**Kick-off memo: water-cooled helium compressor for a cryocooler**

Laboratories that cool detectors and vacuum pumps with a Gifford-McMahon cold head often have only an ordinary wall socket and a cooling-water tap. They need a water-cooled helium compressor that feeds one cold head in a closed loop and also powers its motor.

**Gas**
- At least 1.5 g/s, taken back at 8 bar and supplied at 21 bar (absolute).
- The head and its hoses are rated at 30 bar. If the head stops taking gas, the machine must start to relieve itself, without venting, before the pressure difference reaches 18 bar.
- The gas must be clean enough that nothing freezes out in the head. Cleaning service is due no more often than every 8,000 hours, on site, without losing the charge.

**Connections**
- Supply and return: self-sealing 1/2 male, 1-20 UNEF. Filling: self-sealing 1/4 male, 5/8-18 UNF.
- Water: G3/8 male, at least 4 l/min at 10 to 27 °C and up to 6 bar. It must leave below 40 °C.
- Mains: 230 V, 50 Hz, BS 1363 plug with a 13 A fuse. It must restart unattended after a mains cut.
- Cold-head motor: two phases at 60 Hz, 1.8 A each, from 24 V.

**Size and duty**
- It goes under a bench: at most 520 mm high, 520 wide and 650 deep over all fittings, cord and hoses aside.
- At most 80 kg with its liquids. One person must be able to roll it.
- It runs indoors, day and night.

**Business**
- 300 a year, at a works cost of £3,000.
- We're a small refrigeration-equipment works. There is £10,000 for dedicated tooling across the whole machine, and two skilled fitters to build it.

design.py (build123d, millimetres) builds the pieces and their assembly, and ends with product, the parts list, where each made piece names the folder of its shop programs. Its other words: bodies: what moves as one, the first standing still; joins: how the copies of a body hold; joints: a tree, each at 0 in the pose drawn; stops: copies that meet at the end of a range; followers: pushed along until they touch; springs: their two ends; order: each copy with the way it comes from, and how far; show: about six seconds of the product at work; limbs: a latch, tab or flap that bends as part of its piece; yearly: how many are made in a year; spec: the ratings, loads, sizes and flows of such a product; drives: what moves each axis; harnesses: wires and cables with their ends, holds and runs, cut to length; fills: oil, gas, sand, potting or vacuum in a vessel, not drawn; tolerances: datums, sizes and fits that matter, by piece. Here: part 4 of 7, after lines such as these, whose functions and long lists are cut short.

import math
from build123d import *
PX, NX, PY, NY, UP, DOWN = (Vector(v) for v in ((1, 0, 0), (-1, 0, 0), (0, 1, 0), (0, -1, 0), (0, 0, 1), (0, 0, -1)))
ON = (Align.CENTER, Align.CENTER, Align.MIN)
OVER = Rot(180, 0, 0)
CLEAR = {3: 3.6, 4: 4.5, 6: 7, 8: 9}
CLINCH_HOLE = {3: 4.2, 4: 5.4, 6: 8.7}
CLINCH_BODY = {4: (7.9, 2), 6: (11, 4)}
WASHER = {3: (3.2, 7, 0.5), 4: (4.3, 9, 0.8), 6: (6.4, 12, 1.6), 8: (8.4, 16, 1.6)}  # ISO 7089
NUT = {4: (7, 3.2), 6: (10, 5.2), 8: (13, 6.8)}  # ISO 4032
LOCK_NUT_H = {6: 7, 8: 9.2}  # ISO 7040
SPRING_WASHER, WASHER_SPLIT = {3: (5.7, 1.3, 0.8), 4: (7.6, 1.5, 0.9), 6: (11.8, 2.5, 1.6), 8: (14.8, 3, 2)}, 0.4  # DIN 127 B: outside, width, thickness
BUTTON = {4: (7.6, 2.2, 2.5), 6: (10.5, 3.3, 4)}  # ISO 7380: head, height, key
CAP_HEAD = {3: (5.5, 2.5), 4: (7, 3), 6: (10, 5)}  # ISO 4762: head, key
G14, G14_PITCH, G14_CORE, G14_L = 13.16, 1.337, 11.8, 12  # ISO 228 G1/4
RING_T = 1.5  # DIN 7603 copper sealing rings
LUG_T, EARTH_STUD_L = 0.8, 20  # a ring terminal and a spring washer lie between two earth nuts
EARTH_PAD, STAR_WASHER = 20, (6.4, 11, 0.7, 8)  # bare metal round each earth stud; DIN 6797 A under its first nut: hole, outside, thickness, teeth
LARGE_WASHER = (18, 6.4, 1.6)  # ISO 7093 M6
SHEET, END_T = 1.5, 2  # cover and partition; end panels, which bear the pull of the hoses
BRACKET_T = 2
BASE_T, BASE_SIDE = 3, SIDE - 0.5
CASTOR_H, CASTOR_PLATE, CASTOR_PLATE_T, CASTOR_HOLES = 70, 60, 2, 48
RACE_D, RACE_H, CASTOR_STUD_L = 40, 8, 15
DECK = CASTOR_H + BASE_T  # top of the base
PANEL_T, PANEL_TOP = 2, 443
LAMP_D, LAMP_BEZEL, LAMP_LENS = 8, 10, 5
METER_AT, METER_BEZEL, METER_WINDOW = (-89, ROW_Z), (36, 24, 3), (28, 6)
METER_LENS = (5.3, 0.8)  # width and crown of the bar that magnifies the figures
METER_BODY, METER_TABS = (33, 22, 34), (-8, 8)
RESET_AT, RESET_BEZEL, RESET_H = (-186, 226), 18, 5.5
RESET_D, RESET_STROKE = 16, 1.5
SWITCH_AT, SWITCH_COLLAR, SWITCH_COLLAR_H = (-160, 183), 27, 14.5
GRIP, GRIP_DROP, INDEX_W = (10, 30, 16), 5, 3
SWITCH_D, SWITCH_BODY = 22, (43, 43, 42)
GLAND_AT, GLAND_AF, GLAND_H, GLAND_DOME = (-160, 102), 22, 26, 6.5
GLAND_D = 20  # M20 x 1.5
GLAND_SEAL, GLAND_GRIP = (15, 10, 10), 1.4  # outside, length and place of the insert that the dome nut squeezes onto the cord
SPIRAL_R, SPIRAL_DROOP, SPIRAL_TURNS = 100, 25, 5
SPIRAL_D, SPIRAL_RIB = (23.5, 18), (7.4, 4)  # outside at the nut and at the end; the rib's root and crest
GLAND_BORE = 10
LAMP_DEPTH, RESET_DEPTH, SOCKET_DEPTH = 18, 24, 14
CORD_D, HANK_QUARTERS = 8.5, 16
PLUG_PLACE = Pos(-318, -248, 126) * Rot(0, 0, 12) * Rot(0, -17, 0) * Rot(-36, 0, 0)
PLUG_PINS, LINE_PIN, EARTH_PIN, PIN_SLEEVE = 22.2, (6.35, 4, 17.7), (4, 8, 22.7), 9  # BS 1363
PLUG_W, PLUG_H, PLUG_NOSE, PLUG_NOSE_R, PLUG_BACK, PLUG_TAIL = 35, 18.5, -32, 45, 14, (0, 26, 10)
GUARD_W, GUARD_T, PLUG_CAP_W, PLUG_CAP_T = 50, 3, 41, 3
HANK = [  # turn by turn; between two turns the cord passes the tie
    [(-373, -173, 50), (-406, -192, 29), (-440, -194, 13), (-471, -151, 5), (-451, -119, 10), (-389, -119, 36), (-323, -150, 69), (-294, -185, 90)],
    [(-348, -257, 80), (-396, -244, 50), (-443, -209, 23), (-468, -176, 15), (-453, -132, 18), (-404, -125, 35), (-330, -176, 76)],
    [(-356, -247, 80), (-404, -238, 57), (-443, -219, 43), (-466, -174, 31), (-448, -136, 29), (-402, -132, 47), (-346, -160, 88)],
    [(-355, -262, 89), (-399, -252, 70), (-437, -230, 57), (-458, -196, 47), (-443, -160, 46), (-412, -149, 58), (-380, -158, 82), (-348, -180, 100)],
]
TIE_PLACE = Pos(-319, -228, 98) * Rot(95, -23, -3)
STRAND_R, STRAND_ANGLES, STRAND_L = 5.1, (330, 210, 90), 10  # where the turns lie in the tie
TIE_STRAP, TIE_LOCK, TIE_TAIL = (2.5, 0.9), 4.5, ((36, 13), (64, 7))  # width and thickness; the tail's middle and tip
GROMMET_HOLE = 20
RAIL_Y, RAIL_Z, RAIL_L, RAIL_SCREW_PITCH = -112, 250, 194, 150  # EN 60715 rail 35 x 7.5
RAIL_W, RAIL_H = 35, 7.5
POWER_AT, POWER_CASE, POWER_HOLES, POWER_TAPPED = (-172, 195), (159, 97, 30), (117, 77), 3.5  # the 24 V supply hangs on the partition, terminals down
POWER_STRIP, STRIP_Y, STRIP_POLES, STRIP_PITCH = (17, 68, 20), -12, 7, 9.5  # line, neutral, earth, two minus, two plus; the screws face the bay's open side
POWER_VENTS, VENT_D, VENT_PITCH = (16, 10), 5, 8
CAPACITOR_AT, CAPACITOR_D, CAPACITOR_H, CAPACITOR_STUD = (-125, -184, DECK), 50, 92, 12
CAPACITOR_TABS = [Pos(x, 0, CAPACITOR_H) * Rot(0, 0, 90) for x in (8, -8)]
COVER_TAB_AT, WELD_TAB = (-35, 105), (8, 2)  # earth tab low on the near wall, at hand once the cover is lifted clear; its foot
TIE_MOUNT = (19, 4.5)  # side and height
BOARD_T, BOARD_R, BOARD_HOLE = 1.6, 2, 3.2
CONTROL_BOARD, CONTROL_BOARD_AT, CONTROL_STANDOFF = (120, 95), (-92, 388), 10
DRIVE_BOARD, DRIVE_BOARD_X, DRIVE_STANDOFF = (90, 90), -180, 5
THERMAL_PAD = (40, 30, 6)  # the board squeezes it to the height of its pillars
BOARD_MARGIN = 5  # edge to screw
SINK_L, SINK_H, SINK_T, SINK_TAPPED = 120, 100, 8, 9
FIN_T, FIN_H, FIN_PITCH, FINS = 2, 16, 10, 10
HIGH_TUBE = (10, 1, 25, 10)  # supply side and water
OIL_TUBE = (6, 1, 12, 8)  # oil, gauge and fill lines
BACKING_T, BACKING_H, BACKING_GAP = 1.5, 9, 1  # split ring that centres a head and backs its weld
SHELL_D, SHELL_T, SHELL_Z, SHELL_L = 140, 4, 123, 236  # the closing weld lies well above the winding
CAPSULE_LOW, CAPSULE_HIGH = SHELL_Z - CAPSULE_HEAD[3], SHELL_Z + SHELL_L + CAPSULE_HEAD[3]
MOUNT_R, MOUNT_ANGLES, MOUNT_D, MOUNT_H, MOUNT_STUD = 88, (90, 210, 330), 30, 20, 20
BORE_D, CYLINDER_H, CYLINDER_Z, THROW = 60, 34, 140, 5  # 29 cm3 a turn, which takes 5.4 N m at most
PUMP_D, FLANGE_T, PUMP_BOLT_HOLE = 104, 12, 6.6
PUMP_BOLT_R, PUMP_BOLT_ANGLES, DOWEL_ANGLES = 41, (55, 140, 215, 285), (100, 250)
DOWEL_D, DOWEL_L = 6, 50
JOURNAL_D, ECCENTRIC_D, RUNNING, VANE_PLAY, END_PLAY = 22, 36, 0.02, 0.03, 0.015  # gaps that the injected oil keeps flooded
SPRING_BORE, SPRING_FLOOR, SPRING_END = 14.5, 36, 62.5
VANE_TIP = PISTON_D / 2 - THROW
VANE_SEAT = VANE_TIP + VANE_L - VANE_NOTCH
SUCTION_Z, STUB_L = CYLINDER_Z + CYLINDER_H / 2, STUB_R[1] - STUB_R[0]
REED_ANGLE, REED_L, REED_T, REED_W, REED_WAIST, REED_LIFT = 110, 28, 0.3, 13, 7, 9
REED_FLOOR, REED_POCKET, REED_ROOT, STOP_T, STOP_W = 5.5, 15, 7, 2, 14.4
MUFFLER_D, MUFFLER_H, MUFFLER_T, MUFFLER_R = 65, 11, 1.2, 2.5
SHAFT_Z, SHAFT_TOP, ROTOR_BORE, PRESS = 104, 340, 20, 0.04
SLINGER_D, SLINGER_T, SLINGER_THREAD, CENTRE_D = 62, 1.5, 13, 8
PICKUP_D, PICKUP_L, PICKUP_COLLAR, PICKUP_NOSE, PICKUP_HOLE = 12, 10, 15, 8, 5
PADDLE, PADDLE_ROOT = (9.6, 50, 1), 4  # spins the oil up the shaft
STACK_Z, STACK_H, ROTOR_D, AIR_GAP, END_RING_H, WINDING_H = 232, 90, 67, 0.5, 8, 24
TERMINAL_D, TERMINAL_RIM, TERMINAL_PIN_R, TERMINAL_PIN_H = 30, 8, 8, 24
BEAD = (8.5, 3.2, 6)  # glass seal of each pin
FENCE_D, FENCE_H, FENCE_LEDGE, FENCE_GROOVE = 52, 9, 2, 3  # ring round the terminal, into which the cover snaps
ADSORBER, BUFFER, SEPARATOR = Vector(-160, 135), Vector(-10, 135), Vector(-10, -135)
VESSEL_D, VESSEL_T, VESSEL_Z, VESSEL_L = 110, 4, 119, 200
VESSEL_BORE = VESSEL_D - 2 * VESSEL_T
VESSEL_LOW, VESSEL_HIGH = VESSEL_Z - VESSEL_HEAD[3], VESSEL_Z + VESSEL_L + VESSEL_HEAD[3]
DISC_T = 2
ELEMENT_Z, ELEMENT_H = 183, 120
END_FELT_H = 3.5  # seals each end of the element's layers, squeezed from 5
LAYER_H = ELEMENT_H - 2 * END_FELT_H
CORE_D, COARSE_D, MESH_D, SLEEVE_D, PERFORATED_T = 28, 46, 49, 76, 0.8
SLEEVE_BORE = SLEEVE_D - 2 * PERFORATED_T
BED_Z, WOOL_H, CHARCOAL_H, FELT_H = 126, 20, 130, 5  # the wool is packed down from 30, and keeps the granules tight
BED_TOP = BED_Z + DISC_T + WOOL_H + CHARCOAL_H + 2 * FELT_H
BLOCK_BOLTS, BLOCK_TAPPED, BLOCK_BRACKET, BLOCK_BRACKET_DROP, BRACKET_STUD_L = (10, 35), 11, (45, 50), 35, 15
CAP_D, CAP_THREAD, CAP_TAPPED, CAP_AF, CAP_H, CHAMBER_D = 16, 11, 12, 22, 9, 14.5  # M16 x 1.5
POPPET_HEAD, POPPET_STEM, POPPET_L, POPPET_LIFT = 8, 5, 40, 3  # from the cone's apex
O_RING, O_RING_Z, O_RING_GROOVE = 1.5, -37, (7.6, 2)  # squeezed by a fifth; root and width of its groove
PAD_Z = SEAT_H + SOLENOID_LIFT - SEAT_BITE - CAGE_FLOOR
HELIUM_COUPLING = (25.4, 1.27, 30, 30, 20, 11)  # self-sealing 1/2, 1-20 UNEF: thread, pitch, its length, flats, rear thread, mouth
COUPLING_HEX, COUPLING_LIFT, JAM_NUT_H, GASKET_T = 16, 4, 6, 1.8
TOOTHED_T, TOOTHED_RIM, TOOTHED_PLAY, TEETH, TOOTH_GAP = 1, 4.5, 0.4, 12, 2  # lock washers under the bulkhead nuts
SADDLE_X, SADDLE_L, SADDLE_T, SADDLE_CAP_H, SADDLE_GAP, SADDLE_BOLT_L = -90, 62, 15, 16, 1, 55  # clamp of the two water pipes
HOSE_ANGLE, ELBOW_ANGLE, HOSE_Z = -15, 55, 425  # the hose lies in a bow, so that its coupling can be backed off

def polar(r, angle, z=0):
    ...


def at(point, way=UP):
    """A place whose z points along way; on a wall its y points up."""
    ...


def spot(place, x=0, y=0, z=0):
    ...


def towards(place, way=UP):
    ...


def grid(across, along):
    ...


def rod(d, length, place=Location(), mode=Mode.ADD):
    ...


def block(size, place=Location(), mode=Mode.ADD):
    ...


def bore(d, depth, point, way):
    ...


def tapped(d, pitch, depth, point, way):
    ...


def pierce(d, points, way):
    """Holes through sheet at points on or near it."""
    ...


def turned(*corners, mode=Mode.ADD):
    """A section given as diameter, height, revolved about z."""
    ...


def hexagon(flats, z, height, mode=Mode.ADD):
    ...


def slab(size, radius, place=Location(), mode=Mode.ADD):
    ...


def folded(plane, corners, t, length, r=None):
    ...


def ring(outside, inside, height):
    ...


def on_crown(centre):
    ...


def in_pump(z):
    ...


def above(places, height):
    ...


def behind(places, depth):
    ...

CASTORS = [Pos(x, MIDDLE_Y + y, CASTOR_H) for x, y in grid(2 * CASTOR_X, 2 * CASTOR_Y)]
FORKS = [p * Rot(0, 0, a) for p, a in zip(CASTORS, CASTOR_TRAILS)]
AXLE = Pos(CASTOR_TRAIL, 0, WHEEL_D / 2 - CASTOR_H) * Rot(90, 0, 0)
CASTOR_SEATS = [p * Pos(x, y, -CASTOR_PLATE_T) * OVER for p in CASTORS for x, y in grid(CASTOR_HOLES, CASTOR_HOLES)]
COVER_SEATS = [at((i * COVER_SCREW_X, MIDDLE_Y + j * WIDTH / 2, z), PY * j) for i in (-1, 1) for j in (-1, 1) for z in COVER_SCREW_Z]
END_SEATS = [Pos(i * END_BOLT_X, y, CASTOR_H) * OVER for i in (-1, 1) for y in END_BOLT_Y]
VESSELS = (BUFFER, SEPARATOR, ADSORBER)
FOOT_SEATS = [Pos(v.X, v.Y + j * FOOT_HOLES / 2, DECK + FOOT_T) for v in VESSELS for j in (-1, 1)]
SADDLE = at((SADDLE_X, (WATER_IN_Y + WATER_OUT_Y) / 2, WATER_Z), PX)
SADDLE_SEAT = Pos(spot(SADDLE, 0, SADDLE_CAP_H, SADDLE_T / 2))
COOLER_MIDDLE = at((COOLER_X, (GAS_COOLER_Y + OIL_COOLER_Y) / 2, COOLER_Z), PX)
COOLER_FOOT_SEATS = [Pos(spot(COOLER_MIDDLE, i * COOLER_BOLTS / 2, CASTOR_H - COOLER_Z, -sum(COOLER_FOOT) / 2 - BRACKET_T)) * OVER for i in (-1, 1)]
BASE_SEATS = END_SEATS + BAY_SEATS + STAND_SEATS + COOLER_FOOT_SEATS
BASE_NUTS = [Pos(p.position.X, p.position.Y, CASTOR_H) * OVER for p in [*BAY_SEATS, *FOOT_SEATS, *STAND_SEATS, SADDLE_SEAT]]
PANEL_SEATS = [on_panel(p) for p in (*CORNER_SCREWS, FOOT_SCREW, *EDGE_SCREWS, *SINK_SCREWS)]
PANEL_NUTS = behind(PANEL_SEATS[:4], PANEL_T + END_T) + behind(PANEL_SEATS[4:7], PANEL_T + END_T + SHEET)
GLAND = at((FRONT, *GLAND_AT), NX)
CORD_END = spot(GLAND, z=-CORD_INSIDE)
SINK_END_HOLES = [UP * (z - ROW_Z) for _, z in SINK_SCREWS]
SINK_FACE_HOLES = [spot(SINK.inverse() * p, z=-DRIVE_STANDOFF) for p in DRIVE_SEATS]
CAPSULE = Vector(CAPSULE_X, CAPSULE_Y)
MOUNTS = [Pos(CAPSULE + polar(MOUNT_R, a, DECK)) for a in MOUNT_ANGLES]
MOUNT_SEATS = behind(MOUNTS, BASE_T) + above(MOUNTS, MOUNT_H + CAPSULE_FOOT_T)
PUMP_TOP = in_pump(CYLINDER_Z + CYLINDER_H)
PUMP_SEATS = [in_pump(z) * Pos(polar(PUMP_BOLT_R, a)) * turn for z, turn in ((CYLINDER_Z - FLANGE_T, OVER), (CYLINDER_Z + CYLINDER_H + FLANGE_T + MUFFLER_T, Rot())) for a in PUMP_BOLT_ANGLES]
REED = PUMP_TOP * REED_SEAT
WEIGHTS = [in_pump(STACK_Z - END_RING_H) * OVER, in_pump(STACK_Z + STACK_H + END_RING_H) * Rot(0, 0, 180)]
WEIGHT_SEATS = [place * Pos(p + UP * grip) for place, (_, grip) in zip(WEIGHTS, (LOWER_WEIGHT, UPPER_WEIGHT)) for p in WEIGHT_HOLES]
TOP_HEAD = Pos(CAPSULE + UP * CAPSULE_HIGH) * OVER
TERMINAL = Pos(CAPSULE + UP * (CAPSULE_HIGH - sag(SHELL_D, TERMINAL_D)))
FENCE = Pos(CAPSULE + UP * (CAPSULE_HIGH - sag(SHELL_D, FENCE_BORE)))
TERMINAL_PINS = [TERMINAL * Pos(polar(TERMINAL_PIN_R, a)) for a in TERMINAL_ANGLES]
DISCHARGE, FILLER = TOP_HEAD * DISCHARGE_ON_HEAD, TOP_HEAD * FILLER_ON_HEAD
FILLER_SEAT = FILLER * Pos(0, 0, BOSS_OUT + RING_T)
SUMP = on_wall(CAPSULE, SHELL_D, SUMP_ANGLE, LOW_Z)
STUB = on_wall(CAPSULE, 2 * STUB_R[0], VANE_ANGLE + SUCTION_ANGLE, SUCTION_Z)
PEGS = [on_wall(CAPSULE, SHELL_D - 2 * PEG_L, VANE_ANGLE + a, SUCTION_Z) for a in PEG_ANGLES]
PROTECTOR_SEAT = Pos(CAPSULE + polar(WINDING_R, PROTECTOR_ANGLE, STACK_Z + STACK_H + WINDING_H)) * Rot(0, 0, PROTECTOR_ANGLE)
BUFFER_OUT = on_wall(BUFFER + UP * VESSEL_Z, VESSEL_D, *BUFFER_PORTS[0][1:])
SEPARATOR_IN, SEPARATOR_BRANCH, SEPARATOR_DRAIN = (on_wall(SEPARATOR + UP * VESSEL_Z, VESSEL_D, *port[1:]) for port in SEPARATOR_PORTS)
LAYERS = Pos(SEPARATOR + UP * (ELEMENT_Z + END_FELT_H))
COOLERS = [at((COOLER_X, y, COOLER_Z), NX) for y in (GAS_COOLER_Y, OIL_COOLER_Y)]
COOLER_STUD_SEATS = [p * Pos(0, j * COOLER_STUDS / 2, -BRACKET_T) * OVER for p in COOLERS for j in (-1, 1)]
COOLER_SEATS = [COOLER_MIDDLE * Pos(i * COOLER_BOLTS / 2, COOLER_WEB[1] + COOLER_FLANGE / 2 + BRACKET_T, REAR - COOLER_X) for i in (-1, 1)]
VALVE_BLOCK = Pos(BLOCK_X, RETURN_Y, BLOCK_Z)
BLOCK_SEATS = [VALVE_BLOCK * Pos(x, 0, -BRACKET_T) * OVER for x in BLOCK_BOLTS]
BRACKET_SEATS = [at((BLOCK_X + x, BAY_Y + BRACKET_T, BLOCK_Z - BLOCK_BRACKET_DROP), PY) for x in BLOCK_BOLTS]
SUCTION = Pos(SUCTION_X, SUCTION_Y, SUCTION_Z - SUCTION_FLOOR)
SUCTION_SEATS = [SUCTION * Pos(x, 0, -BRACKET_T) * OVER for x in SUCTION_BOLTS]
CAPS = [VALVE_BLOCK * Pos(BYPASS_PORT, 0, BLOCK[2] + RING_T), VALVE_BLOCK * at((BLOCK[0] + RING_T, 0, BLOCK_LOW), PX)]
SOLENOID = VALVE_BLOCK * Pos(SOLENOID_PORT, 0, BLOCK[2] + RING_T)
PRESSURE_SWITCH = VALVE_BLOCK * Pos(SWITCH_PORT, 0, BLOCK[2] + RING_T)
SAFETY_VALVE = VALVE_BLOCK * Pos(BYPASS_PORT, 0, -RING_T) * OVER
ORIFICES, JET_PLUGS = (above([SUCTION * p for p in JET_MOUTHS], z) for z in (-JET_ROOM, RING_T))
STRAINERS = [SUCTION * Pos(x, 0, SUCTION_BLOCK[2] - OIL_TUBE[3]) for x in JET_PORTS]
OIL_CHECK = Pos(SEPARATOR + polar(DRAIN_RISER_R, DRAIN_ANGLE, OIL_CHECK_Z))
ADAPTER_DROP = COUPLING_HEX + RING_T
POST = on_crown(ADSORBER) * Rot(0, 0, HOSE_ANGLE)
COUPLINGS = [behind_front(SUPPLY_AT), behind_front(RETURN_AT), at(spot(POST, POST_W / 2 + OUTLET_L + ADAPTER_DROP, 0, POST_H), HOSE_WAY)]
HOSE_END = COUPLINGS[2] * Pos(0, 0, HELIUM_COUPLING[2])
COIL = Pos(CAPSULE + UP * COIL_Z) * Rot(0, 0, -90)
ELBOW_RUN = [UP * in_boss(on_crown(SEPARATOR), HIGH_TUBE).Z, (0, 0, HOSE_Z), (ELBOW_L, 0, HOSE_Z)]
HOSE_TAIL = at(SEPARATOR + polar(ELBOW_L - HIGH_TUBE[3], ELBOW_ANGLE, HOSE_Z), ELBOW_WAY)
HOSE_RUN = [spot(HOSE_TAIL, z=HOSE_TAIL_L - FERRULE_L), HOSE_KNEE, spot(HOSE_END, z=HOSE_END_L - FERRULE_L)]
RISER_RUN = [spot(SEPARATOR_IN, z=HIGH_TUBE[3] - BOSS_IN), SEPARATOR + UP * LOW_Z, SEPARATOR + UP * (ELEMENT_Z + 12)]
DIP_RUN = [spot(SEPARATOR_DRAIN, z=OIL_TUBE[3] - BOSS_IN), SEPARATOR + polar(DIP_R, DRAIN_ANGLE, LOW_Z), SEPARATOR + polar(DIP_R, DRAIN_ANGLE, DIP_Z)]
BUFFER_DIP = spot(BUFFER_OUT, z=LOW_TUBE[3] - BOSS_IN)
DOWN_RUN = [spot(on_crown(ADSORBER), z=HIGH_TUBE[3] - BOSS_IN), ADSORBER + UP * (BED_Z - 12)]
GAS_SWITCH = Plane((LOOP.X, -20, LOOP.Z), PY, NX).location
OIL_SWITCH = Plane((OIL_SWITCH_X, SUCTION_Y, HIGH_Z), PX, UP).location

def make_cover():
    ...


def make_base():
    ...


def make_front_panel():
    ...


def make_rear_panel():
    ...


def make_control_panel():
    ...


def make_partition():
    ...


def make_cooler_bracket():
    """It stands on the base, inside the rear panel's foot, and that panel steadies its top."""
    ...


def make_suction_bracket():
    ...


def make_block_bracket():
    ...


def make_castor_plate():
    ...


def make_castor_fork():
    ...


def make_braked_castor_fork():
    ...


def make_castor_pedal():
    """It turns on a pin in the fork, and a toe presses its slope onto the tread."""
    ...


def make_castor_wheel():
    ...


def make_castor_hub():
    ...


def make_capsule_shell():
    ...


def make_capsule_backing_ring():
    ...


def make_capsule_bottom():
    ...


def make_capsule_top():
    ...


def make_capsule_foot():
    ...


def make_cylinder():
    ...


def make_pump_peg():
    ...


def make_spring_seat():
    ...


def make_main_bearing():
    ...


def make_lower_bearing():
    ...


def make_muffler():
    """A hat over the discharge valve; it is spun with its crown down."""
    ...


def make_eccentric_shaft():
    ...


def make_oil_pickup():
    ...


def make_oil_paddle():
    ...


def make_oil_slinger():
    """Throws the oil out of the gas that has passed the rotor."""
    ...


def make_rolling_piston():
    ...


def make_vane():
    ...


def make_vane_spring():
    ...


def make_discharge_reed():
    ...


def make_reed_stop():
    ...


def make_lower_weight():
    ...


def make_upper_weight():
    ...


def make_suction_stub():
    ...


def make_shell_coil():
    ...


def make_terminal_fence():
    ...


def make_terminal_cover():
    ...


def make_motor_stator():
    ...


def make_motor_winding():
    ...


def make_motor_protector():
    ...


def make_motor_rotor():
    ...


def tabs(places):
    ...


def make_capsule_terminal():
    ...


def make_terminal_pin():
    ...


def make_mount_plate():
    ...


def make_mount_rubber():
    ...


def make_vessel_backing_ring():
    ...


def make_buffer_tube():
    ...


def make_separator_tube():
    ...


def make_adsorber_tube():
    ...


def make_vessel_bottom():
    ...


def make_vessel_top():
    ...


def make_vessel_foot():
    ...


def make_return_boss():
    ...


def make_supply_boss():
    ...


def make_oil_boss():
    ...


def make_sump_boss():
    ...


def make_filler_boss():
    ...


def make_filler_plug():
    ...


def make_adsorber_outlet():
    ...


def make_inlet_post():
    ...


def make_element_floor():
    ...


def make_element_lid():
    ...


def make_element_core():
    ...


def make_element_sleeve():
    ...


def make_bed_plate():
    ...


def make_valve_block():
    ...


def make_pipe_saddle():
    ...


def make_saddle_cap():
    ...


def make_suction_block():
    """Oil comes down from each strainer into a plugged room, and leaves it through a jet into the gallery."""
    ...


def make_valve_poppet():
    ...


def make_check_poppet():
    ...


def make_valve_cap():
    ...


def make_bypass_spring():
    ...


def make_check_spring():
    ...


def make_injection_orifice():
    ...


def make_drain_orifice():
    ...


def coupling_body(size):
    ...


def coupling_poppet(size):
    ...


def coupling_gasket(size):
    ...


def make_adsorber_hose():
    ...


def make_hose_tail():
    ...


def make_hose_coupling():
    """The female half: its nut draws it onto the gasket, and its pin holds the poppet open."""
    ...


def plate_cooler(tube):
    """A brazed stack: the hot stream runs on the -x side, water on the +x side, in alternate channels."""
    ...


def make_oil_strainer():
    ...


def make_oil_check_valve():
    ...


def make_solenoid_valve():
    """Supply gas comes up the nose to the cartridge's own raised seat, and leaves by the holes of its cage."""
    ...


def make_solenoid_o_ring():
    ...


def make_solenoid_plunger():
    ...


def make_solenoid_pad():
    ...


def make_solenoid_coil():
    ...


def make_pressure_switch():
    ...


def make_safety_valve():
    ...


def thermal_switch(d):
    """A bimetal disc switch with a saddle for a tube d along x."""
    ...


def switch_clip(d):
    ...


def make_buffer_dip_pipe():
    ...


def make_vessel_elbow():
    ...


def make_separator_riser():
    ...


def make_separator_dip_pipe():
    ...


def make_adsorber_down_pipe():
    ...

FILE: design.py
# ---- Electrics
def sink_section():
    with BuildSketch(mode=Mode.PRIVATE) as section:
        Rectangle(SINK_L, SINK_T, align=(Align.MIN, Align.CENTER))
        with Locations(*[(SINK_L - (k + 0.5) * FIN_PITCH, -SINK_T / 2) for k in range(FINS)]):
            Rectangle(FIN_T, FIN_H, align=(Align.CENTER, Align.MAX))
    return section.sketch


def make_heat_sink():
    with BuildPart() as sink:
        extrude(sink_section(), SINK_H / 2, both=True)
        for point in SINK_END_HOLES:
            tapped(4, 0.7, SINK_TAPPED, point, PX)
        for point in SINK_FACE_HOLES:
            bore(3, SINK_T, point, NY)
    return sink.part


def bare_board(size):
    with BuildPart() as board:
        slab((*size, BOARD_T), BOARD_R)
        pierce(BOARD_HOLE, grid(*(s - 2 * BOARD_MARGIN for s in size)), UP)
    return board.part


def make_control_board():
    return bare_board(CONTROL_BOARD)


def make_head_drive_board():
    return bare_board(DRIVE_BOARD)


def make_thermal_pad():
    with BuildPart() as pad:
        block(THERMAL_PAD)
    return pad.part


def make_din_rail():
    half = [(13.5, 0), (13.5, RAIL_H - 1), (RAIL_W / 2, RAIL_H - 1)]
    with BuildPart() as rail:
        folded(Plane.YZ.offset(-RAIL_L / 2), [(-y, z) for y, z in half[::-1]] + half, 1, RAIL_L, 0.5)
        pierce(CLEAR[4], [(i * RAIL_SCREW_PITCH / 2, 0, 0) for i in (-1, 1)], UP)
    return rail.part


def pole_place(width, poles, pole):
    return (pole - (poles + 1) / 2) * width / poles


def rail_device(width, height, depth, nose, shoulder, poles, lever=None):
    """A case that clips on the rail's face at z = 0, with a terminal for each pole above and below."""
    with BuildPart() as device:
        block((width, height, shoulder + 5.5), Pos(0, 0, -5.5))
        block((width, nose, depth))
        if lever:
            block(lever, Pos(0, 0, depth))
        block((width, RAIL_W - 1.2, 5.5), Pos(0, 0, -5.5), Mode.SUBTRACT)
        block((width, RAIL_W, 1), Pos(0, 0, -1), Mode.SUBTRACT)
        for pole in range(1, poles + 1):
            for j in (-1, 1):
                bore(min(width / poles - 1.5, 6), 3, (pole_place(width, poles, pole), j * (height + nose) / 4, shoulder), DOWN)  # screw well
    return device.part


def make_power_supply():
    (length, width, height), step = POWER_CASE, POWER_STRIP[0]
    with BuildPart() as supply:
        block((length, width, SHEET))
        block((length - step, width, height), Pos(-step / 2, 0))
        block(POWER_STRIP, Pos((length - step) / 2, STRIP_Y))
        with Locations(((length - step) / 2, STRIP_Y, POWER_STRIP[2])), GridLocations(0, STRIP_PITCH, 1, STRIP_POLES):  # screw wells
            Hole(3.5, 3)
        with Locations((-step / 2, 0, height)), GridLocations(VENT_PITCH, VENT_PITCH, *POWER_VENTS):
            Hole(VENT_D / 2, 2)
        for x, y in grid(*POWER_HOLES):
            bore(3, POWER_TAPPED, (x, y, 0), UP)
    return supply.part


def make_run_capacitor():
    with BuildPart() as capacitor:
        turned((0, -CAPACITOR_STUD), (8, -CAPACITOR_STUD), (8, 0), (CAPACITOR_D, 0), (CAPACITOR_D, CAPACITOR_H - 1), (CAPACITOR_D - 2, CAPACITOR_H), (0, CAPACITOR_H))
        tabs(CAPACITOR_TABS)
    return capacitor.part


def make_hour_meter():
    with BuildPart() as meter:
        slab(METER_BEZEL, 0.5)
        block(METER_BODY, OVER)
        with BuildSketch(Plane.XZ):  # barbs behind the panel
            for i in (-1, 1):
                Polygon(*[(i * METER_BODY[0] / 2, -PANEL_T), (i * METER_BODY[0] / 2, -PANEL_T - 6), (i * (METER_BODY[0] / 2 + 0.7), -PANEL_T)][::i], align=None)
        extrude(amount=4, both=True)
        block((*METER_WINDOW, 9), Pos(0, -0.5, METER_BEZEL[2] - 9), Mode.SUBTRACT)
        tabs([Pos(x, 0, -METER_BODY[2]) * OVER for x in METER_TABS])
    return meter.part


def make_meter_drums():
    with BuildPart() as drums:
        rod(2, METER_WINDOW[0], at((-METER_WINDOW[0] / 2, -0.5, -1.2), PX))
        for k in range(8):
            rod(5.8, 2.7, at((-12.7 + 3.25 * k, -0.5, -1.2), PX))
    return drums.part


def make_meter_window():
    (width, crown), sill, top = METER_LENS, -0.5 - METER_WINDOW[1] / 2, METER_BEZEL[2] - 0.2
    with BuildPart() as window:
        block((*METER_WINDOW, 1), Pos(0, -0.5, top - 1))
        with BuildSketch(Plane.YZ):
            with BuildLine():
                arc = SagittaArc((sill, top), (sill + width, top), crown)
                Line(arc @ 1, arc @ 0)
            make_face()
        extrude(amount=METER_WINDOW[0] / 2, both=True)
    return window.part


def make_lamp_bezel():
    with BuildPart() as bezel:
        turned((0, -LAMP_DEPTH), (LAMP_D, -LAMP_DEPTH), (LAMP_D, 0), (LAMP_BEZEL, 0), (LAMP_BEZEL, 1.1), (LAMP_BEZEL - 0.8, 1.5), (LAMP_LENS + 0.8, 1.5), (LAMP_LENS, 1.1),
               (LAMP_LENS, 0), (LAMP_LENS + 1.5, 0), (LAMP_LENS + 1.5, -1), (0, -1))
    return bezel.part


def make_lamp_lens():
    with BuildPart() as lens:
        rod(LAMP_LENS + 1.5, 1, OVER)
        rod(LAMP_LENS, 1.6)
        fillet(lens.edges().sort_by(Axis.Z)[-1], 0.5)
    return lens.part


def make_reset_body():
    rim = RESET_H - 0.5
    with BuildPart() as body:
        turned((0, -RESET_DEPTH), (RESET_D, -RESET_DEPTH), (RESET_D, 0), (RESET_BEZEL, 0), (RESET_BEZEL, rim), (12.1, rim), (12.1, -RESET_STROKE), (0, -RESET_STROKE))
        fillet(body.edges().group_by(Axis.Z)[-1].sort_by(SortBy.RADIUS)[-1], 1)
    return body.part


def make_reset_button():
    with BuildPart() as button:
        rod(12, RESET_H)
        fillet(button.edges().sort_by(Axis.Z)[-1], 0.5)
    return button.part


def make_switch_collar():
    with BuildPart() as collar:
        turned((8.1, -14), (SWITCH_D, -14), (SWITCH_D, 0), (SWITCH_COLLAR, 0), (SWITCH_COLLAR, SWITCH_COLLAR_H), (8.1, SWITCH_COLLAR_H))
        fillet(collar.edges().filter_by(GeomType.CIRCLE).group_by(Axis.Z)[-1].sort_by(SortBy.RADIUS)[-1], 1.5)
    return collar.part


def make_switch_knob():
    with BuildPart() as knob:
        slab(GRIP, 1, Pos(0, -GRIP_DROP, SWITCH_COLLAR_H))
        fillet(knob.edges().group_by(Axis.Z)[-1], 0.6)
        slab((INDEX_W, SWITCH_COLLAR, GRIP[2] - 1), 1, Pos(0, 0, SWITCH_COLLAR_H))  # the index sticks out past one end of the grip, just below its face
        rod(8, SWITCH_COLLAR_H + 13, Pos(0, 0, -13))
    return knob.part


def make_switch_body():
    with BuildPart() as body:
        slab(SWITCH_BODY, 5, Pos(0, 0, -PANEL_T) * OVER)
        bore(SWITCH_D, 13, (0, 0, -PANEL_T), DOWN)
    return body.part


def socket_pins(d, pins):
    return [polar(d / 4 - 0.5, k * 360 / pins) for k in range(pins)]


def panel_socket(d, pins):
    with BuildPart() as piece:
        turned((0, -SOCKET_DEPTH), (d, -SOCKET_DEPTH), (d, 0), (d + 3, 0), (d + 3, 2), (d - 1, 2), (d - 1, 9), (d - 4, 9), (d - 4, 6), (0, 6))
        for point in socket_pins(d, pins):
            bore(1.5, 6, point + UP * 6, DOWN)
    return piece.part


def along_spiral(angle):
    """A place on the drooping tail of the gland."""
    return Pos(0, -SPIRAL_R, GLAND_H) * Rot(angle, 0, 0) * Pos(0, SPIRAL_R, 0)


def gland_spiral():
    """A tapered rib that winds round the cord from inside the dome nut."""
    steps, (root, crest) = 8 * SPIRAL_TURNS, SPIRAL_RIB
    with BuildPart(mode=Mode.PRIVATE) as spiral:
        for k in range(-3, steps + 1):
            tip = (SPIRAL_D[0] + (SPIRAL_D[1] - SPIRAL_D[0]) * k / steps) / 2 - max(0, 3 - k) / 2
            with BuildSketch(Plane(along_spiral(SPIRAL_DROOP * k / steps) * Rot(0, 0, 45 * k - 135) * Rot(90, 0, 0))):
                Polygon((GLAND_BORE / 2 + 0.3, -root / 2), (tip, -crest / 2), (tip, crest / 2), (GLAND_BORE / 2 + 0.3, root / 2), align=None)
        loft()
    return spiral.part


def make_cord_gland():
    spiral, nut_top = gland_spiral(), GLAND_H - GLAND_DOME
    with BuildPart() as gland:
        turned((0, -10), (GLAND_D, -10), (GLAND_D, 0), (GLAND_AF + 3, 0), (GLAND_AF + 3, 1.5), (GLAND_D, 1.5), (GLAND_D, nut_top),
               (GLAND_AF + 2, nut_top), (GLAND_AF + 1, GLAND_H - 2.5), (GLAND_AF - 7, GLAND_H), (0, GLAND_H))
        for z, height in ((0, 5), (8, nut_top - 8)):  # body and dome nut
            with BuildSketch(Plane.XY.offset(z)):
                RegularPolygon(GLAND_AF / 2, 6, major_radius=False, rotation=30)
            extrude(amount=height)
        bore(GLAND_BORE, GLAND_H + 10, (0, 0, GLAND_H), DOWN)
        add(spiral)
        bore(*GLAND_SEAL[:2], (0, 0, GLAND_SEAL[2]), UP)
    return gland.part


def make_mains_cord():
    root, tip = (GLAND * along_spiral(a) for a in (0, SPIRAL_DROOP))
    points = list(HANK[0])
    for angle, turn in zip(STRAND_ANGLES, HANK[1:]):
        points += [*[spot(TIE_PLACE, *polar(STRAND_R, angle, k * STRAND_L / 2)) for k in (-1, 1)], *turn]
    with BuildPart() as cord:
        with BuildLine() as centre:
            Line(CORD_END, root.position)
            TangentArc(root.position, tip.position, tangent=NX)
            turns = Spline(tip.position, *points, spot(PLUG_PLACE, *PLUG_TAIL), tangents=(towards(tip), towards(PLUG_PLACE, NY)), tangent_scalars=(1, 1), mode=Mode.PRIVATE)
        quarters = [turns.edge().trim(k / HANK_QUARTERS, (k + 1) / HANK_QUARTERS) for k in range(HANK_QUARTERS)]
        with BuildSketch(Plane(at(CORD_END, NX))):
            Circle(CORD_D / 2)
        sweep(path=Wire([*centre.edges(), *quarters]))
    return cord.part


def make_hank_tie():
    width, t = TIE_STRAP
    lock = (0, STRAND_R + (CORD_D + t + TIE_LOCK) / 2)
    with BuildPart() as tie:
        with BuildSketch():
            Polygon(*[polar(STRAND_R, a) for a in sorted(STRAND_ANGLES)], align=None)
            inside = offset(amount=CORD_D / 2)
            offset(amount=t)
            add(inside, mode=Mode.SUBTRACT)
            with BuildLine():
                ThreePointArc(lock, *TIE_TAIL)
            trace(line_width=t)
        extrude(amount=width / 2, both=True)
        slab((TIE_LOCK,) * 3, 0.5, Pos(*lock, -TIE_LOCK / 2))
    return tie.part


def plug_layer(z, height, side, radius):
    """Side runs from the back to the round nose, and is mirrored."""
    with BuildPart(mode=Mode.PRIVATE) as layer:
        with BuildSketch(Plane.XY.offset(z)) as outline:
            Polygon(*[(-x, y) for x, y in side], *side[::-1], align=None)
            with Locations((0, PLUG_NOSE + PLUG_NOSE_R)):
                Circle(PLUG_NOSE_R + radius, mode=Mode.INTERSECT)
            fillet(outline.vertices(), 2 + radius)
        extrude(amount=height)
        if radius:
            fillet(layer.edges().filter_by(Axis.Z, reverse=True), radius)
    return layer.part


def make_mains_plug():
    half, front = PLUG_W / 2, PLUG_NOSE - 2
    guard = plug_layer(0, GUARD_T, [(GUARD_W / 2, PLUG_BACK), (GUARD_W / 2, -2), (half, front)], 0.8)
    body = plug_layer(GUARD_T, PLUG_H - GUARD_T - PLUG_CAP_T, [(half, PLUG_BACK - 1), (half, front)], 0)
    cap = plug_layer(PLUG_H - PLUG_CAP_T, PLUG_CAP_T, [(half + 1, PLUG_BACK), (PLUG_CAP_W / 2, front)], 0.8)
    with BuildPart() as plug:
        add([guard, body, cap])
        with Locations(at(PLUG_TAIL, NY)):
            Cone(CORD_D / 2 + 1, CORD_D / 2 + 2.5, PLUG_TAIL[1], align=ON)
        with Locations(Pos(0, 0, -PIN_SLEEVE)), GridLocations(PLUG_PINS, 0, 2, 1):
            Box(*LINE_PIN[:2], PIN_SLEEVE, align=ON)
    return plug.part


def plug_pin(size):
    with BuildPart() as pin:
        block(size)
        chamfer(pin.edges().group_by(Axis.Z)[-1], 1.2)
    return pin.part


def make_tie_mount():
    side, height = TIE_MOUNT
    with BuildPart() as mount:
        slab((side, side, 1.5), 2)
        slab((9, 9, height), 1)
        for turn in (0, 90):
            block((side, 4, 1.8), Pos(0, 0, 1.5) * Rot(0, 0, turn), Mode.SUBTRACT)
    return mount.part


def make_grommet():
    with BuildPart() as grommet:
        turned((15, 2), (25, 2), (25, 0), (GROMMET_HOLE, 0), (GROMMET_HOLE, -SHEET), (25, -SHEET), (25, -SHEET - 2), (15, -SHEET - 2))
        rims = grommet.edges().filter_by(GeomType.CIRCLE).group_by(Axis.Z)
        fillet(rims[0] + rims[-1], 0.8)
    return grommet.part


# ---- Fasteners
def shank(d, length):
    turned((0, 0), (d, 0), (d, 0.1 * d - length), (0.8 * d, -length), (0, -length))


def button_screw(d, length):
    head, height, key = BUTTON[d]
    with BuildPart() as screw:
        with BuildSketch(Plane.XZ):
            with BuildLine():
                Polyline((0.62 * key, height), (0, height), (0, 0), (head / 2, 0), (head / 2, 0.15 * height))
                RadiusArc((head / 2, 0.15 * height), (0.62 * key, height), -0.5 * head)
            make_face()
        revolve(axis=Axis.Z)
        shank(d, length)
        hexagon(key, 0.35 * height, height, Mode.SUBTRACT)
    return screw.part


def cap_screw(d, length):
    with BuildPart() as screw:
        rod(CAP_HEAD[d][0], d)
        shank(d, length)
        hexagon(CAP_HEAD[d][1], 0.45 * d, d, Mode.SUBTRACT)
    return screw.part


def hex_bolt(d, length):
    with BuildPart() as bolt:
        hexagon(NUT[d][0], 0, 2 * d / 3)
        shank(d, length)
    return bolt.part


def nut(d, flats=None, height=None):
    with BuildPart() as piece:
        hexagon(flats or NUT[d][0], 0, height or NUT[d][1])
        Hole(d / 2)
    return piece.part


def lock_nut(d):
    flats, height = NUT[d]
    with BuildPart() as piece:
        hexagon(flats, 0, height)
        turned((0, height), (0.94 * flats, height), (0.8 * flats, LOCK_NUT_H[d]), (0, LOCK_NUT_H[d]))
        Hole(d / 2)
    return piece.part


def spring_washer(d):
    outside, width, t = SPRING_WASHER[d]
    with BuildPart() as piece:
        rod(outside, t)
        Hole(outside / 2 - width)
        with Locations(Pos(outside / 2, 0, t / 2) * Rot(30, 0, 0)):
            Box(outside / 2, WASHER_SPLIT, outside, mode=Mode.SUBTRACT)
    return piece.part


def toothed_washer(d):
    inside = (d + TOOTHED_PLAY) / 2
    with BuildPart() as piece:
        with BuildSketch():
            Circle(inside + TOOTHED_RIM)
            Circle(inside, mode=Mode.SUBTRACT)
            with PolarLocations(inside, TEETH):
                Rectangle(2 * TOOTH_GAP, TOOTH_GAP, mode=Mode.SUBTRACT)
        extrude(amount=TOOTHED_T)
    return piece.part


def make_star_washer():
    hole, outside, t, teeth = STAR_WASHER
    with BuildPart() as piece:
        with BuildSketch():
            Circle(outside / 2)
            Circle(hole / 2, mode=Mode.SUBTRACT)
            with PolarLocations(outside / 2, teeth):
                Rectangle(TOOTH_GAP, TOOTH_GAP, mode=Mode.SUBTRACT)
        extrude(amount=t)
    return piece.part


def washer(d):
    return ring(WASHER[d][1], WASHER[d][0], WASHER[d][2])


def clinch_nut(d):
    body, height = CLINCH_BODY[d]
    with BuildPart() as piece:
        turned((d, -0.9), (CLINCH_HOLE[d], -0.9), (CLINCH_HOLE[d], 0), (body, 0), (body, height), (d, height))
    return piece.part


def pin(d, length):
    with BuildPart() as piece:
        rod(d, length)
        chamfer(piece.edges().sort_by(Axis.Z)[-1], 0.1 * d)
    return piece.part


def make_weld_stud():
    with BuildPart() as stud:
        turned((0, 0), (7.5, 0), (7.5, 1), (6, 1), (6, EARTH_STUD_L), (0, EARTH_STUD_L))
    return stud.part


def make_weld_tab():
    with BuildPart() as tab:
        rod(*WELD_TAB)
        tabs([Pos(0, 0, WELD_TAB[1])])
    return tab.part


def make_drive_standoff():
    with BuildPart() as standoff:
        hexagon(5.5, 0, DRIVE_STANDOFF)
        shank(3, 6)
        bore(3, 4, (0, 0, DRIVE_STANDOFF), DOWN)
    return standoff.part


def copies(piece, places):
    return [place * piece for place in places]


if __name__ == "__main__":
    washer3, washer4, washer6, washer8 = (size[2] for size in WASHER.values())
    lock3, lock4, lock6, lock8 = (size[2] for size in SPRING_WASHER.values())
    assembly = Compound(children=[
        Location() * make_base(),  # Base-1
        Location() * make_cover(),  # Cover-1
        Location() * make_front_panel(),  # Front panel-1
        Location() * make_rear_panel(),  # Rear panel-1
        Location() * make_control_panel(),  # Control panel-1
        Location() * make_partition(),  # Partition-1
        *copies(button_screw(6, 12), above(COVER_SEATS, washer6)),  # Cover screw
        *copies(washer(6), COVER_SEATS),  # Cover washer
        *copies(clinch_nut(6), behind(COVER_SEATS, SHEET + END_T)),  # Cover nut
        *copies(hex_bolt(6, 12), above(BASE_SEATS, lock6)),  # Base bolt
        *copies(spring_washer(6), BASE_SEATS),  # Base washer
        *copies(clinch_nut(6), BASE_NUTS),  # Base nut
        *copies(clinch_nut(6), behind(END_SEATS, BASE_T + END_T)),  # End panel nut
        *copies(button_screw(4, 10), above(PANEL_SEATS, washer4)),  # Panel screw
        *copies(washer(4), PANEL_SEATS),  # Panel washer
        *copies(clinch_nut(4), PANEL_NUTS),  # Panel nut
        *copies(make_castor_plate(), CASTORS[1::2]),  # Castor plate
        *copies(make_castor_fork(), FORKS[1::2]),  # Castor fork
        *copies(make_castor_wheel(), [p * AXLE for p in FORKS[1::2]]),  # Castor wheel
        *copies(make_castor_hub(), [p * AXLE for p in FORKS[1::2]]),  # Castor hub
        *copies(make_castor_plate(), CASTORS[::2]),  # Braked castor plate
        *copies(make_braked_castor_fork(), FORKS[::2]),  # Braked castor fork
        *copies(make_castor_wheel(), [p * AXLE for p in FORKS[::2]]),  # Braked castor wheel
        *copies(make_castor_hub(), [p * AXLE for p in FORKS[::2]]),  # Braked castor hub
        *copies(make_castor_pedal(), FORKS[::2]),  # Braked castor pedal
        *copies(pin(6, CASTOR_STUD_L), above(CASTOR_SEATS, -CASTOR_PLATE_T - BASE_T)),  # Castor stud
        *copies(lock_nut(6), CASTOR_SEATS),  # Castor nut

        Pos(CAPSULE + UP * SHELL_Z) * make_capsule_shell(),  # Capsule shell-1
        Pos(CAPSULE + UP * CAPSULE_LOW) * make_capsule_bottom(),  # Capsule bottom-1
        TOP_HEAD * make_capsule_top(),  # Capsule top-1
        *copies(make_capsule_backing_ring(), [Pos(CAPSULE + UP * (z - BACKING_H / 2)) for z in (SHELL_Z, SHELL_Z + SHELL_L)]),  # Capsule backing ring
        Pos(CAPSULE + UP * (DECK + MOUNT_H)) * make_capsule_foot(),  # Capsule foot-1
        in_pump(CYLINDER_Z) * make_cylinder(),  # Cylinder-1
        PUMP_TOP * make_main_bearing(),  # Main bearing-1
        in_pump(CYLINDER_Z) * make_lower_bearing(),  # Lower bearing-1
        *copies(cap_screw(6, 25), PUMP_SEATS),  # Pump screw
        *copies(pin(DOWEL_D, DOWEL_L), [in_pump(SUCTION_Z - DOWEL_L / 2) * Pos(polar(PUMP_BOLT_R, a)) for a in DOWEL_ANGLES]),  # Pump dowel
        in_pump(SHAFT_Z) * make_eccentric_shaft(),  # Eccentric shaft-1
        in_pump(SHAFT_Z) * make_oil_pickup(),  # Oil pickup-1
        in_pump(SHAFT_Z + PICKUP_L - PADDLE_ROOT) * Rot(90, 0, 0) * Pos(0, 0, -PADDLE[2] / 2) * make_oil_paddle(),  # Oil paddle-1
        in_pump(SHAFT_TOP) * make_oil_slinger(),  # Oil slinger-1
        in_pump(SHAFT_TOP + SLINGER_T) * spring_washer(6),  # Slinger washer-1

        in_pump(SHAFT_TOP + SLINGER_T + lock6) * button_screw(6, 12),  # Slinger screw-1
        in_pump(CYLINDER_Z + END_PLAY) * Pos(-THROW, 0) * make_rolling_piston(),  # Rolling piston-1
        in_pump(CYLINDER_Z + END_PLAY) * Pos(VANE_TIP, 0) * make_vane(),  # Vane-1
        in_pump(SUCTION_Z) * at((VANE_SEAT, 0, 0), PX) * make_vane_spring(),  # Vane spring-1
        in_pump(SUCTION_Z) * at((SPRING_END, 0, 0), PX) * make_spring_seat(),  # Spring seat-1
        *copies(make_pump_peg(), PEGS),  # Pump peg
        REED * make_discharge_reed(),  # Discharge reed-1
        REED * Pos(0, 0, REED_T) * make_reed_stop(),  # Reed stop-1
        REED * Pos(0, 0, REED_T + STOP_T) * spring_washer(4),  # Reed washer-1
        REED * Pos(0, 0, REED_T + STOP_T + lock4) * button_screw(4, 8),  # Reed screw-1
        PUMP_TOP * Pos(0, 0, FLANGE_T + MUFFLER_H) * OVER * make_muffler(),  # Muffler-1
        in_pump(STACK_Z) * make_motor_stator(),  # Motor stator-1
        in_pump(STACK_Z) * make_motor_winding(),  # Motor winding-1
        PROTECTOR_SEAT * make_motor_protector(),  # Motor protector-1
        in_pump(STACK_Z) * make_motor_rotor(),  # Motor rotor-1
        WEIGHTS[0] * make_lower_weight(),  # Lower balance weight-1
        WEIGHTS[1] * make_upper_weight(),  # Upper balance weight-1
        *copies(spring_washer(4), WEIGHT_SEATS),  # Weight washer
        *copies(cap_screw(4, 25), above(WEIGHT_SEATS[:2], lock4)),  # Lower weight screw
        *copies(cap_screw(4, 10), above(WEIGHT_SEATS[2:], lock4)),  # Upper weight screw
        STUB * make_suction_stub(),  # Suction stub-1
        DISCHARGE * make_supply_boss(),  # Discharge boss-1
        SUMP * make_sump_boss(),  # Sump boss-1
        FILLER * make_filler_boss(),  # Filler boss-1
        FILLER_SEAT * make_filler_plug(),  # Filler plug-1
        TERMINAL * make_capsule_terminal(),  # Capsule terminal-1
        *copies(ring(*BEAD), above(TERMINAL_PINS, TERMINAL_RIM - 4)),  # Terminal bead
        *copies(make_terminal_pin(), TERMINAL_PINS),  # Terminal pin
        FENCE * make_terminal_fence(),  # Terminal fence-1
        FENCE * Pos(0, 0, FENCE_LEDGE) * make_terminal_cover(),  # Terminal cover-1
        COIL * make_shell_coil(),  # Shell coil-1
        *copies(make_mount_plate(), behind(MOUNTS, 0) + above(MOUNTS, MOUNT_H)),  # Mount plate
        *copies(make_mount_rubber(), MOUNTS),  # Mount rubber
        *copies(washer(8), MOUNT_SEATS),  # Mount washer
        *copies(lock_nut(8), above(MOUNT_SEATS, washer8)),  # Mount nut

        Pos(BUFFER + UP * VESSEL_Z) * make_buffer_tube(),  # Buffer tube-1
        Pos(SEPARATOR + UP * VESSEL_Z) * make_separator_tube(),  # Separator tube-1
        Pos(ADSORBER + UP * VESSEL_Z) * make_adsorber_tube(),  # Adsorber tube-1
        *copies(make_vessel_bottom(), [Pos(v + UP * VESSEL_LOW) for v in VESSELS]),  # Vessel bottom
        *copies(make_vessel_top(), [Pos(v + UP * VESSEL_HIGH) * OVER for v in VESSELS]),  # Vessel top
        *copies(make_vessel_backing_ring(), [Pos(v + UP * (z - BACKING_H / 2)) for z in (VESSEL_Z, VESSEL_Z + VESSEL_L) for v in VESSELS]),  # Vessel backing ring
        *copies(make_vessel_foot(), [Pos(v + UP * DECK) for v in VESSELS]),  # Vessel foot
        *copies(ring(*LARGE_WASHER), FOOT_SEATS),  # Foot washer
        *copies(spring_washer(6), above(FOOT_SEATS, LARGE_WASHER[2])),  # Foot lock washer
        *copies(hex_bolt(6, 16), above(FOOT_SEATS, LARGE_WASHER[2] + lock6)),  # Foot bolt
        *copies(make_return_boss(), [on_crown(BUFFER), BUFFER_OUT]),  # Return boss
        Pos(BUFFER_DIP) * make_buffer_dip_pipe(),  # Buffer dip pipe-1
        *copies(make_supply_boss(), [SEPARATOR_IN, SEPARATOR_BRANCH, on_crown(SEPARATOR)]),  # Supply boss
        SEPARATOR_DRAIN * make_oil_boss(),  # Oil boss-1
        Pos(RISER_RUN[0]) * make_separator_riser(),  # Separator riser-1
        Pos(DIP_RUN[0]) * make_separator_dip_pipe(),  # Separator dip pipe-1
        Pos(SEPARATOR + UP * (ELEMENT_Z - DISC_T)) * make_element_floor(),  # Element floor-1
        Pos(SEPARATOR + UP * (ELEMENT_Z + ELEMENT_H)) * make_element_lid(),  # Element lid-1
        Pos(SEPARATOR + UP * ELEMENT_Z) * make_element_core(),  # Element core-1
        *copies(ring(SLEEVE_BORE, CORE_D, END_FELT_H), [LAYERS * Pos(0, 0, z) for z in (-END_FELT_H, LAYER_H)]),  # Element felt
        LAYERS * ring(COARSE_D, CORE_D, LAYER_H),  # Coarse glass wool-1
        LAYERS * ring(MESH_D, COARSE_D, LAYER_H),  # Element mesh-1
        LAYERS * ring(SLEEVE_BORE, MESH_D, LAYER_H),  # Fine glass wool-1
        Pos(SEPARATOR + UP * ELEMENT_Z) * make_element_sleeve(),  # Element sleeve-1
        Pos(DOWN_RUN[0]) * make_adsorber_down_pipe(),  # Adsorber down pipe-1
        *copies(make_bed_plate(), [Pos(ADSORBER + UP * z) for z in (BED_Z, BED_TOP)]),  # Bed plate
        Pos(ADSORBER + UP * (BED_Z + DISC_T)) * ring(VESSEL_BORE, HIGH_TUBE[0], WOOL_H),  # Bed glass wool-1
        Pos(ADSORBER + UP * (BED_Z + DISC_T + WOOL_H)) * ring(VESSEL_BORE, HIGH_TUBE[0], CHARCOAL_H),  # Charcoal bed-1
        *copies(ring(VESSEL_BORE, HIGH_TUBE[0], FELT_H), [Pos(ADSORBER + UP * (BED_TOP - k * FELT_H)) for k in (1, 2)]),  # Bed felt
        COUPLINGS[0] * Pos(0, 0, -ADAPTER_DROP) * make_adsorber_outlet(),  # Adsorber outlet-1
        POST * make_inlet_post(),  # Inlet post-1
        COUPLINGS[2] * Pos(0, 0, -ADAPTER_DROP) * make_adsorber_outlet(),  # Adsorber inlet-1
        Pos(SEPARATOR + ELBOW_RUN[0]) * Rot(0, 0, ELBOW_ANGLE) * make_vessel_elbow(),  # Vessel elbow-1
        HOSE_TAIL * make_hose_tail(),  # Hose tail-1
        Pos(HOSE_RUN[0]) * make_adsorber_hose(),  # Adsorber hose-1
        HOSE_END * make_hose_coupling(),  # Hose coupling-1

        COOLERS[0] * plate_cooler(HIGH_TUBE),  # Gas cooler-1
        COOLERS[1] * plate_cooler(OIL_TUBE),  # Oil cooler-1
        COOLER_MIDDLE * make_cooler_bracket(),  # Cooler bracket-1
        *copies(spring_washer(6), COOLER_STUD_SEATS + COOLER_SEATS),  # Cooler washer
        *copies(nut(6), above(COOLER_STUD_SEATS, lock6)),  # Cooler nut
        *copies(button_screw(6, 12), above(COOLER_SEATS, lock6)),  # Cooler screw
        *copies(clinch_nut(6), behind(COOLER_FOOT_SEATS, BASE_T + BRACKET_T) + behind(COOLER_SEATS, END_T + BRACKET_T)),  # Bracket nut
        VALVE_BLOCK * make_valve_block(),  # Valve block-1
        VALVE_BLOCK * make_block_bracket(),  # Block bracket-1
        *copies(hex_bolt(6, 12), above(BLOCK_SEATS + SUCTION_SEATS, lock6)),  # Block bolt
        *copies(spring_washer(6), BLOCK_SEATS + SUCTION_SEATS + BRACKET_SEATS),  # Block washer
        *copies(pin(6, BRACKET_STUD_L), above(BRACKET_SEATS, -SHEET - BRACKET_T)),  # Block stud
        *copies(nut(6), above(BRACKET_SEATS, lock6)),  # Block nut
        SUCTION * make_suction_block(),  # Suction block-1
        SUCTION * make_suction_bracket(),  # Suction bracket-1
        SADDLE * make_pipe_saddle(),  # Pipe saddle-1
        SADDLE * Rot(0, 0, 180) * make_saddle_cap(),  # Saddle cap-1
        SADDLE_SEAT * washer(6),  # Saddle washer-1
        SADDLE_SEAT * Pos(0, 0, washer6) * spring_washer(6),  # Saddle lock washer-1
        SADDLE_SEAT * Pos(0, 0, washer6 + lock6) * hex_bolt(6, SADDLE_BOLT_L),  # Saddle bolt-1
        *copies(make_valve_cap(), CAPS),  # Valve cap
        CAPS[0] * Pos(0, 0, -POPPET_L) * make_valve_poppet(),  # Valve poppet-1
        CAPS[1] * Pos(0, 0, -POPPET_L) * make_check_poppet(),  # Check poppet-1
        CAPS[0] * Pos(0, 0, POPPET_HEAD - POPPET_L) * make_bypass_spring(),  # Bypass spring-1
        CAPS[1] * Pos(0, 0, POPPET_HEAD - POPPET_L) * make_check_spring(),  # Check spring-1
        *copies(ring(20, CAP_D + 0.2, RING_T), above([*CAPS, SOLENOID], -RING_T)),  # Cap ring
        SOLENOID * make_solenoid_valve(),  # Solenoid valve-1
        SOLENOID * Pos(0, 0, O_RING_Z) * make_solenoid_o_ring(),  # Solenoid O-ring-1
        SOLENOID * make_solenoid_plunger(),  # Solenoid plunger-1
        SOLENOID * Pos(0, 0, PAD_Z) * make_solenoid_pad(),  # Solenoid pad-1
        SOLENOID * make_solenoid_coil(),  # Solenoid coil-1
        PRESSURE_SWITCH * make_pressure_switch(),  # Pressure switch-1
        SAFETY_VALVE * make_safety_valve(),  # Safety valve-1
        *copies(ring(18, G14 + 0.14, RING_T), above([PRESSURE_SWITCH, SAFETY_VALVE, FILLER_SEAT, *JET_PLUGS], -RING_T)),  # Port ring
        ORIFICES[0] * make_injection_orifice(),  # Injection orifice-1
        ORIFICES[1] * make_drain_orifice(),  # Drain orifice-1
        *copies(make_filler_plug(), JET_PLUGS),  # Jet plug
        *copies(make_oil_strainer(), STRAINERS),  # Oil strainer
        OIL_CHECK * make_oil_check_valve(),  # Oil check valve-1
        GAS_SWITCH * thermal_switch(HIGH_TUBE[0]),  # Gas thermal switch-1
        OIL_SWITCH * thermal_switch(OIL_TUBE[0]),  # Oil thermal switch-1
        GAS_SWITCH * switch_clip(HIGH_TUBE[0]),  # Gas switch clip-1
        OIL_SWITCH * switch_clip(OIL_TUBE[0]),  # Oil switch clip-1
        *copies(coupling_body(HELIUM_COUPLING), COUPLINGS),  # Helium coupling
        *copies(coupling_poppet(HELIUM_COUPLING), COUPLINGS[:2] + above(COUPLINGS[2:], -COUPLING_LIFT)),  # Coupling poppet
        *copies(coupling_gasket(HELIUM_COUPLING), above(COUPLINGS, HELIUM_COUPLING[2] - RING_T)),  # Coupling gasket
        *copies(ring(26, HELIUM_COUPLING[4] + 0.2, RING_T), above(COUPLINGS, -ADAPTER_DROP)),  # Coupling ring
        *copies(toothed_washer(HELIUM_COUPLING[0]), above(COUPLINGS[:2], END_T)),  # Coupling lock washer
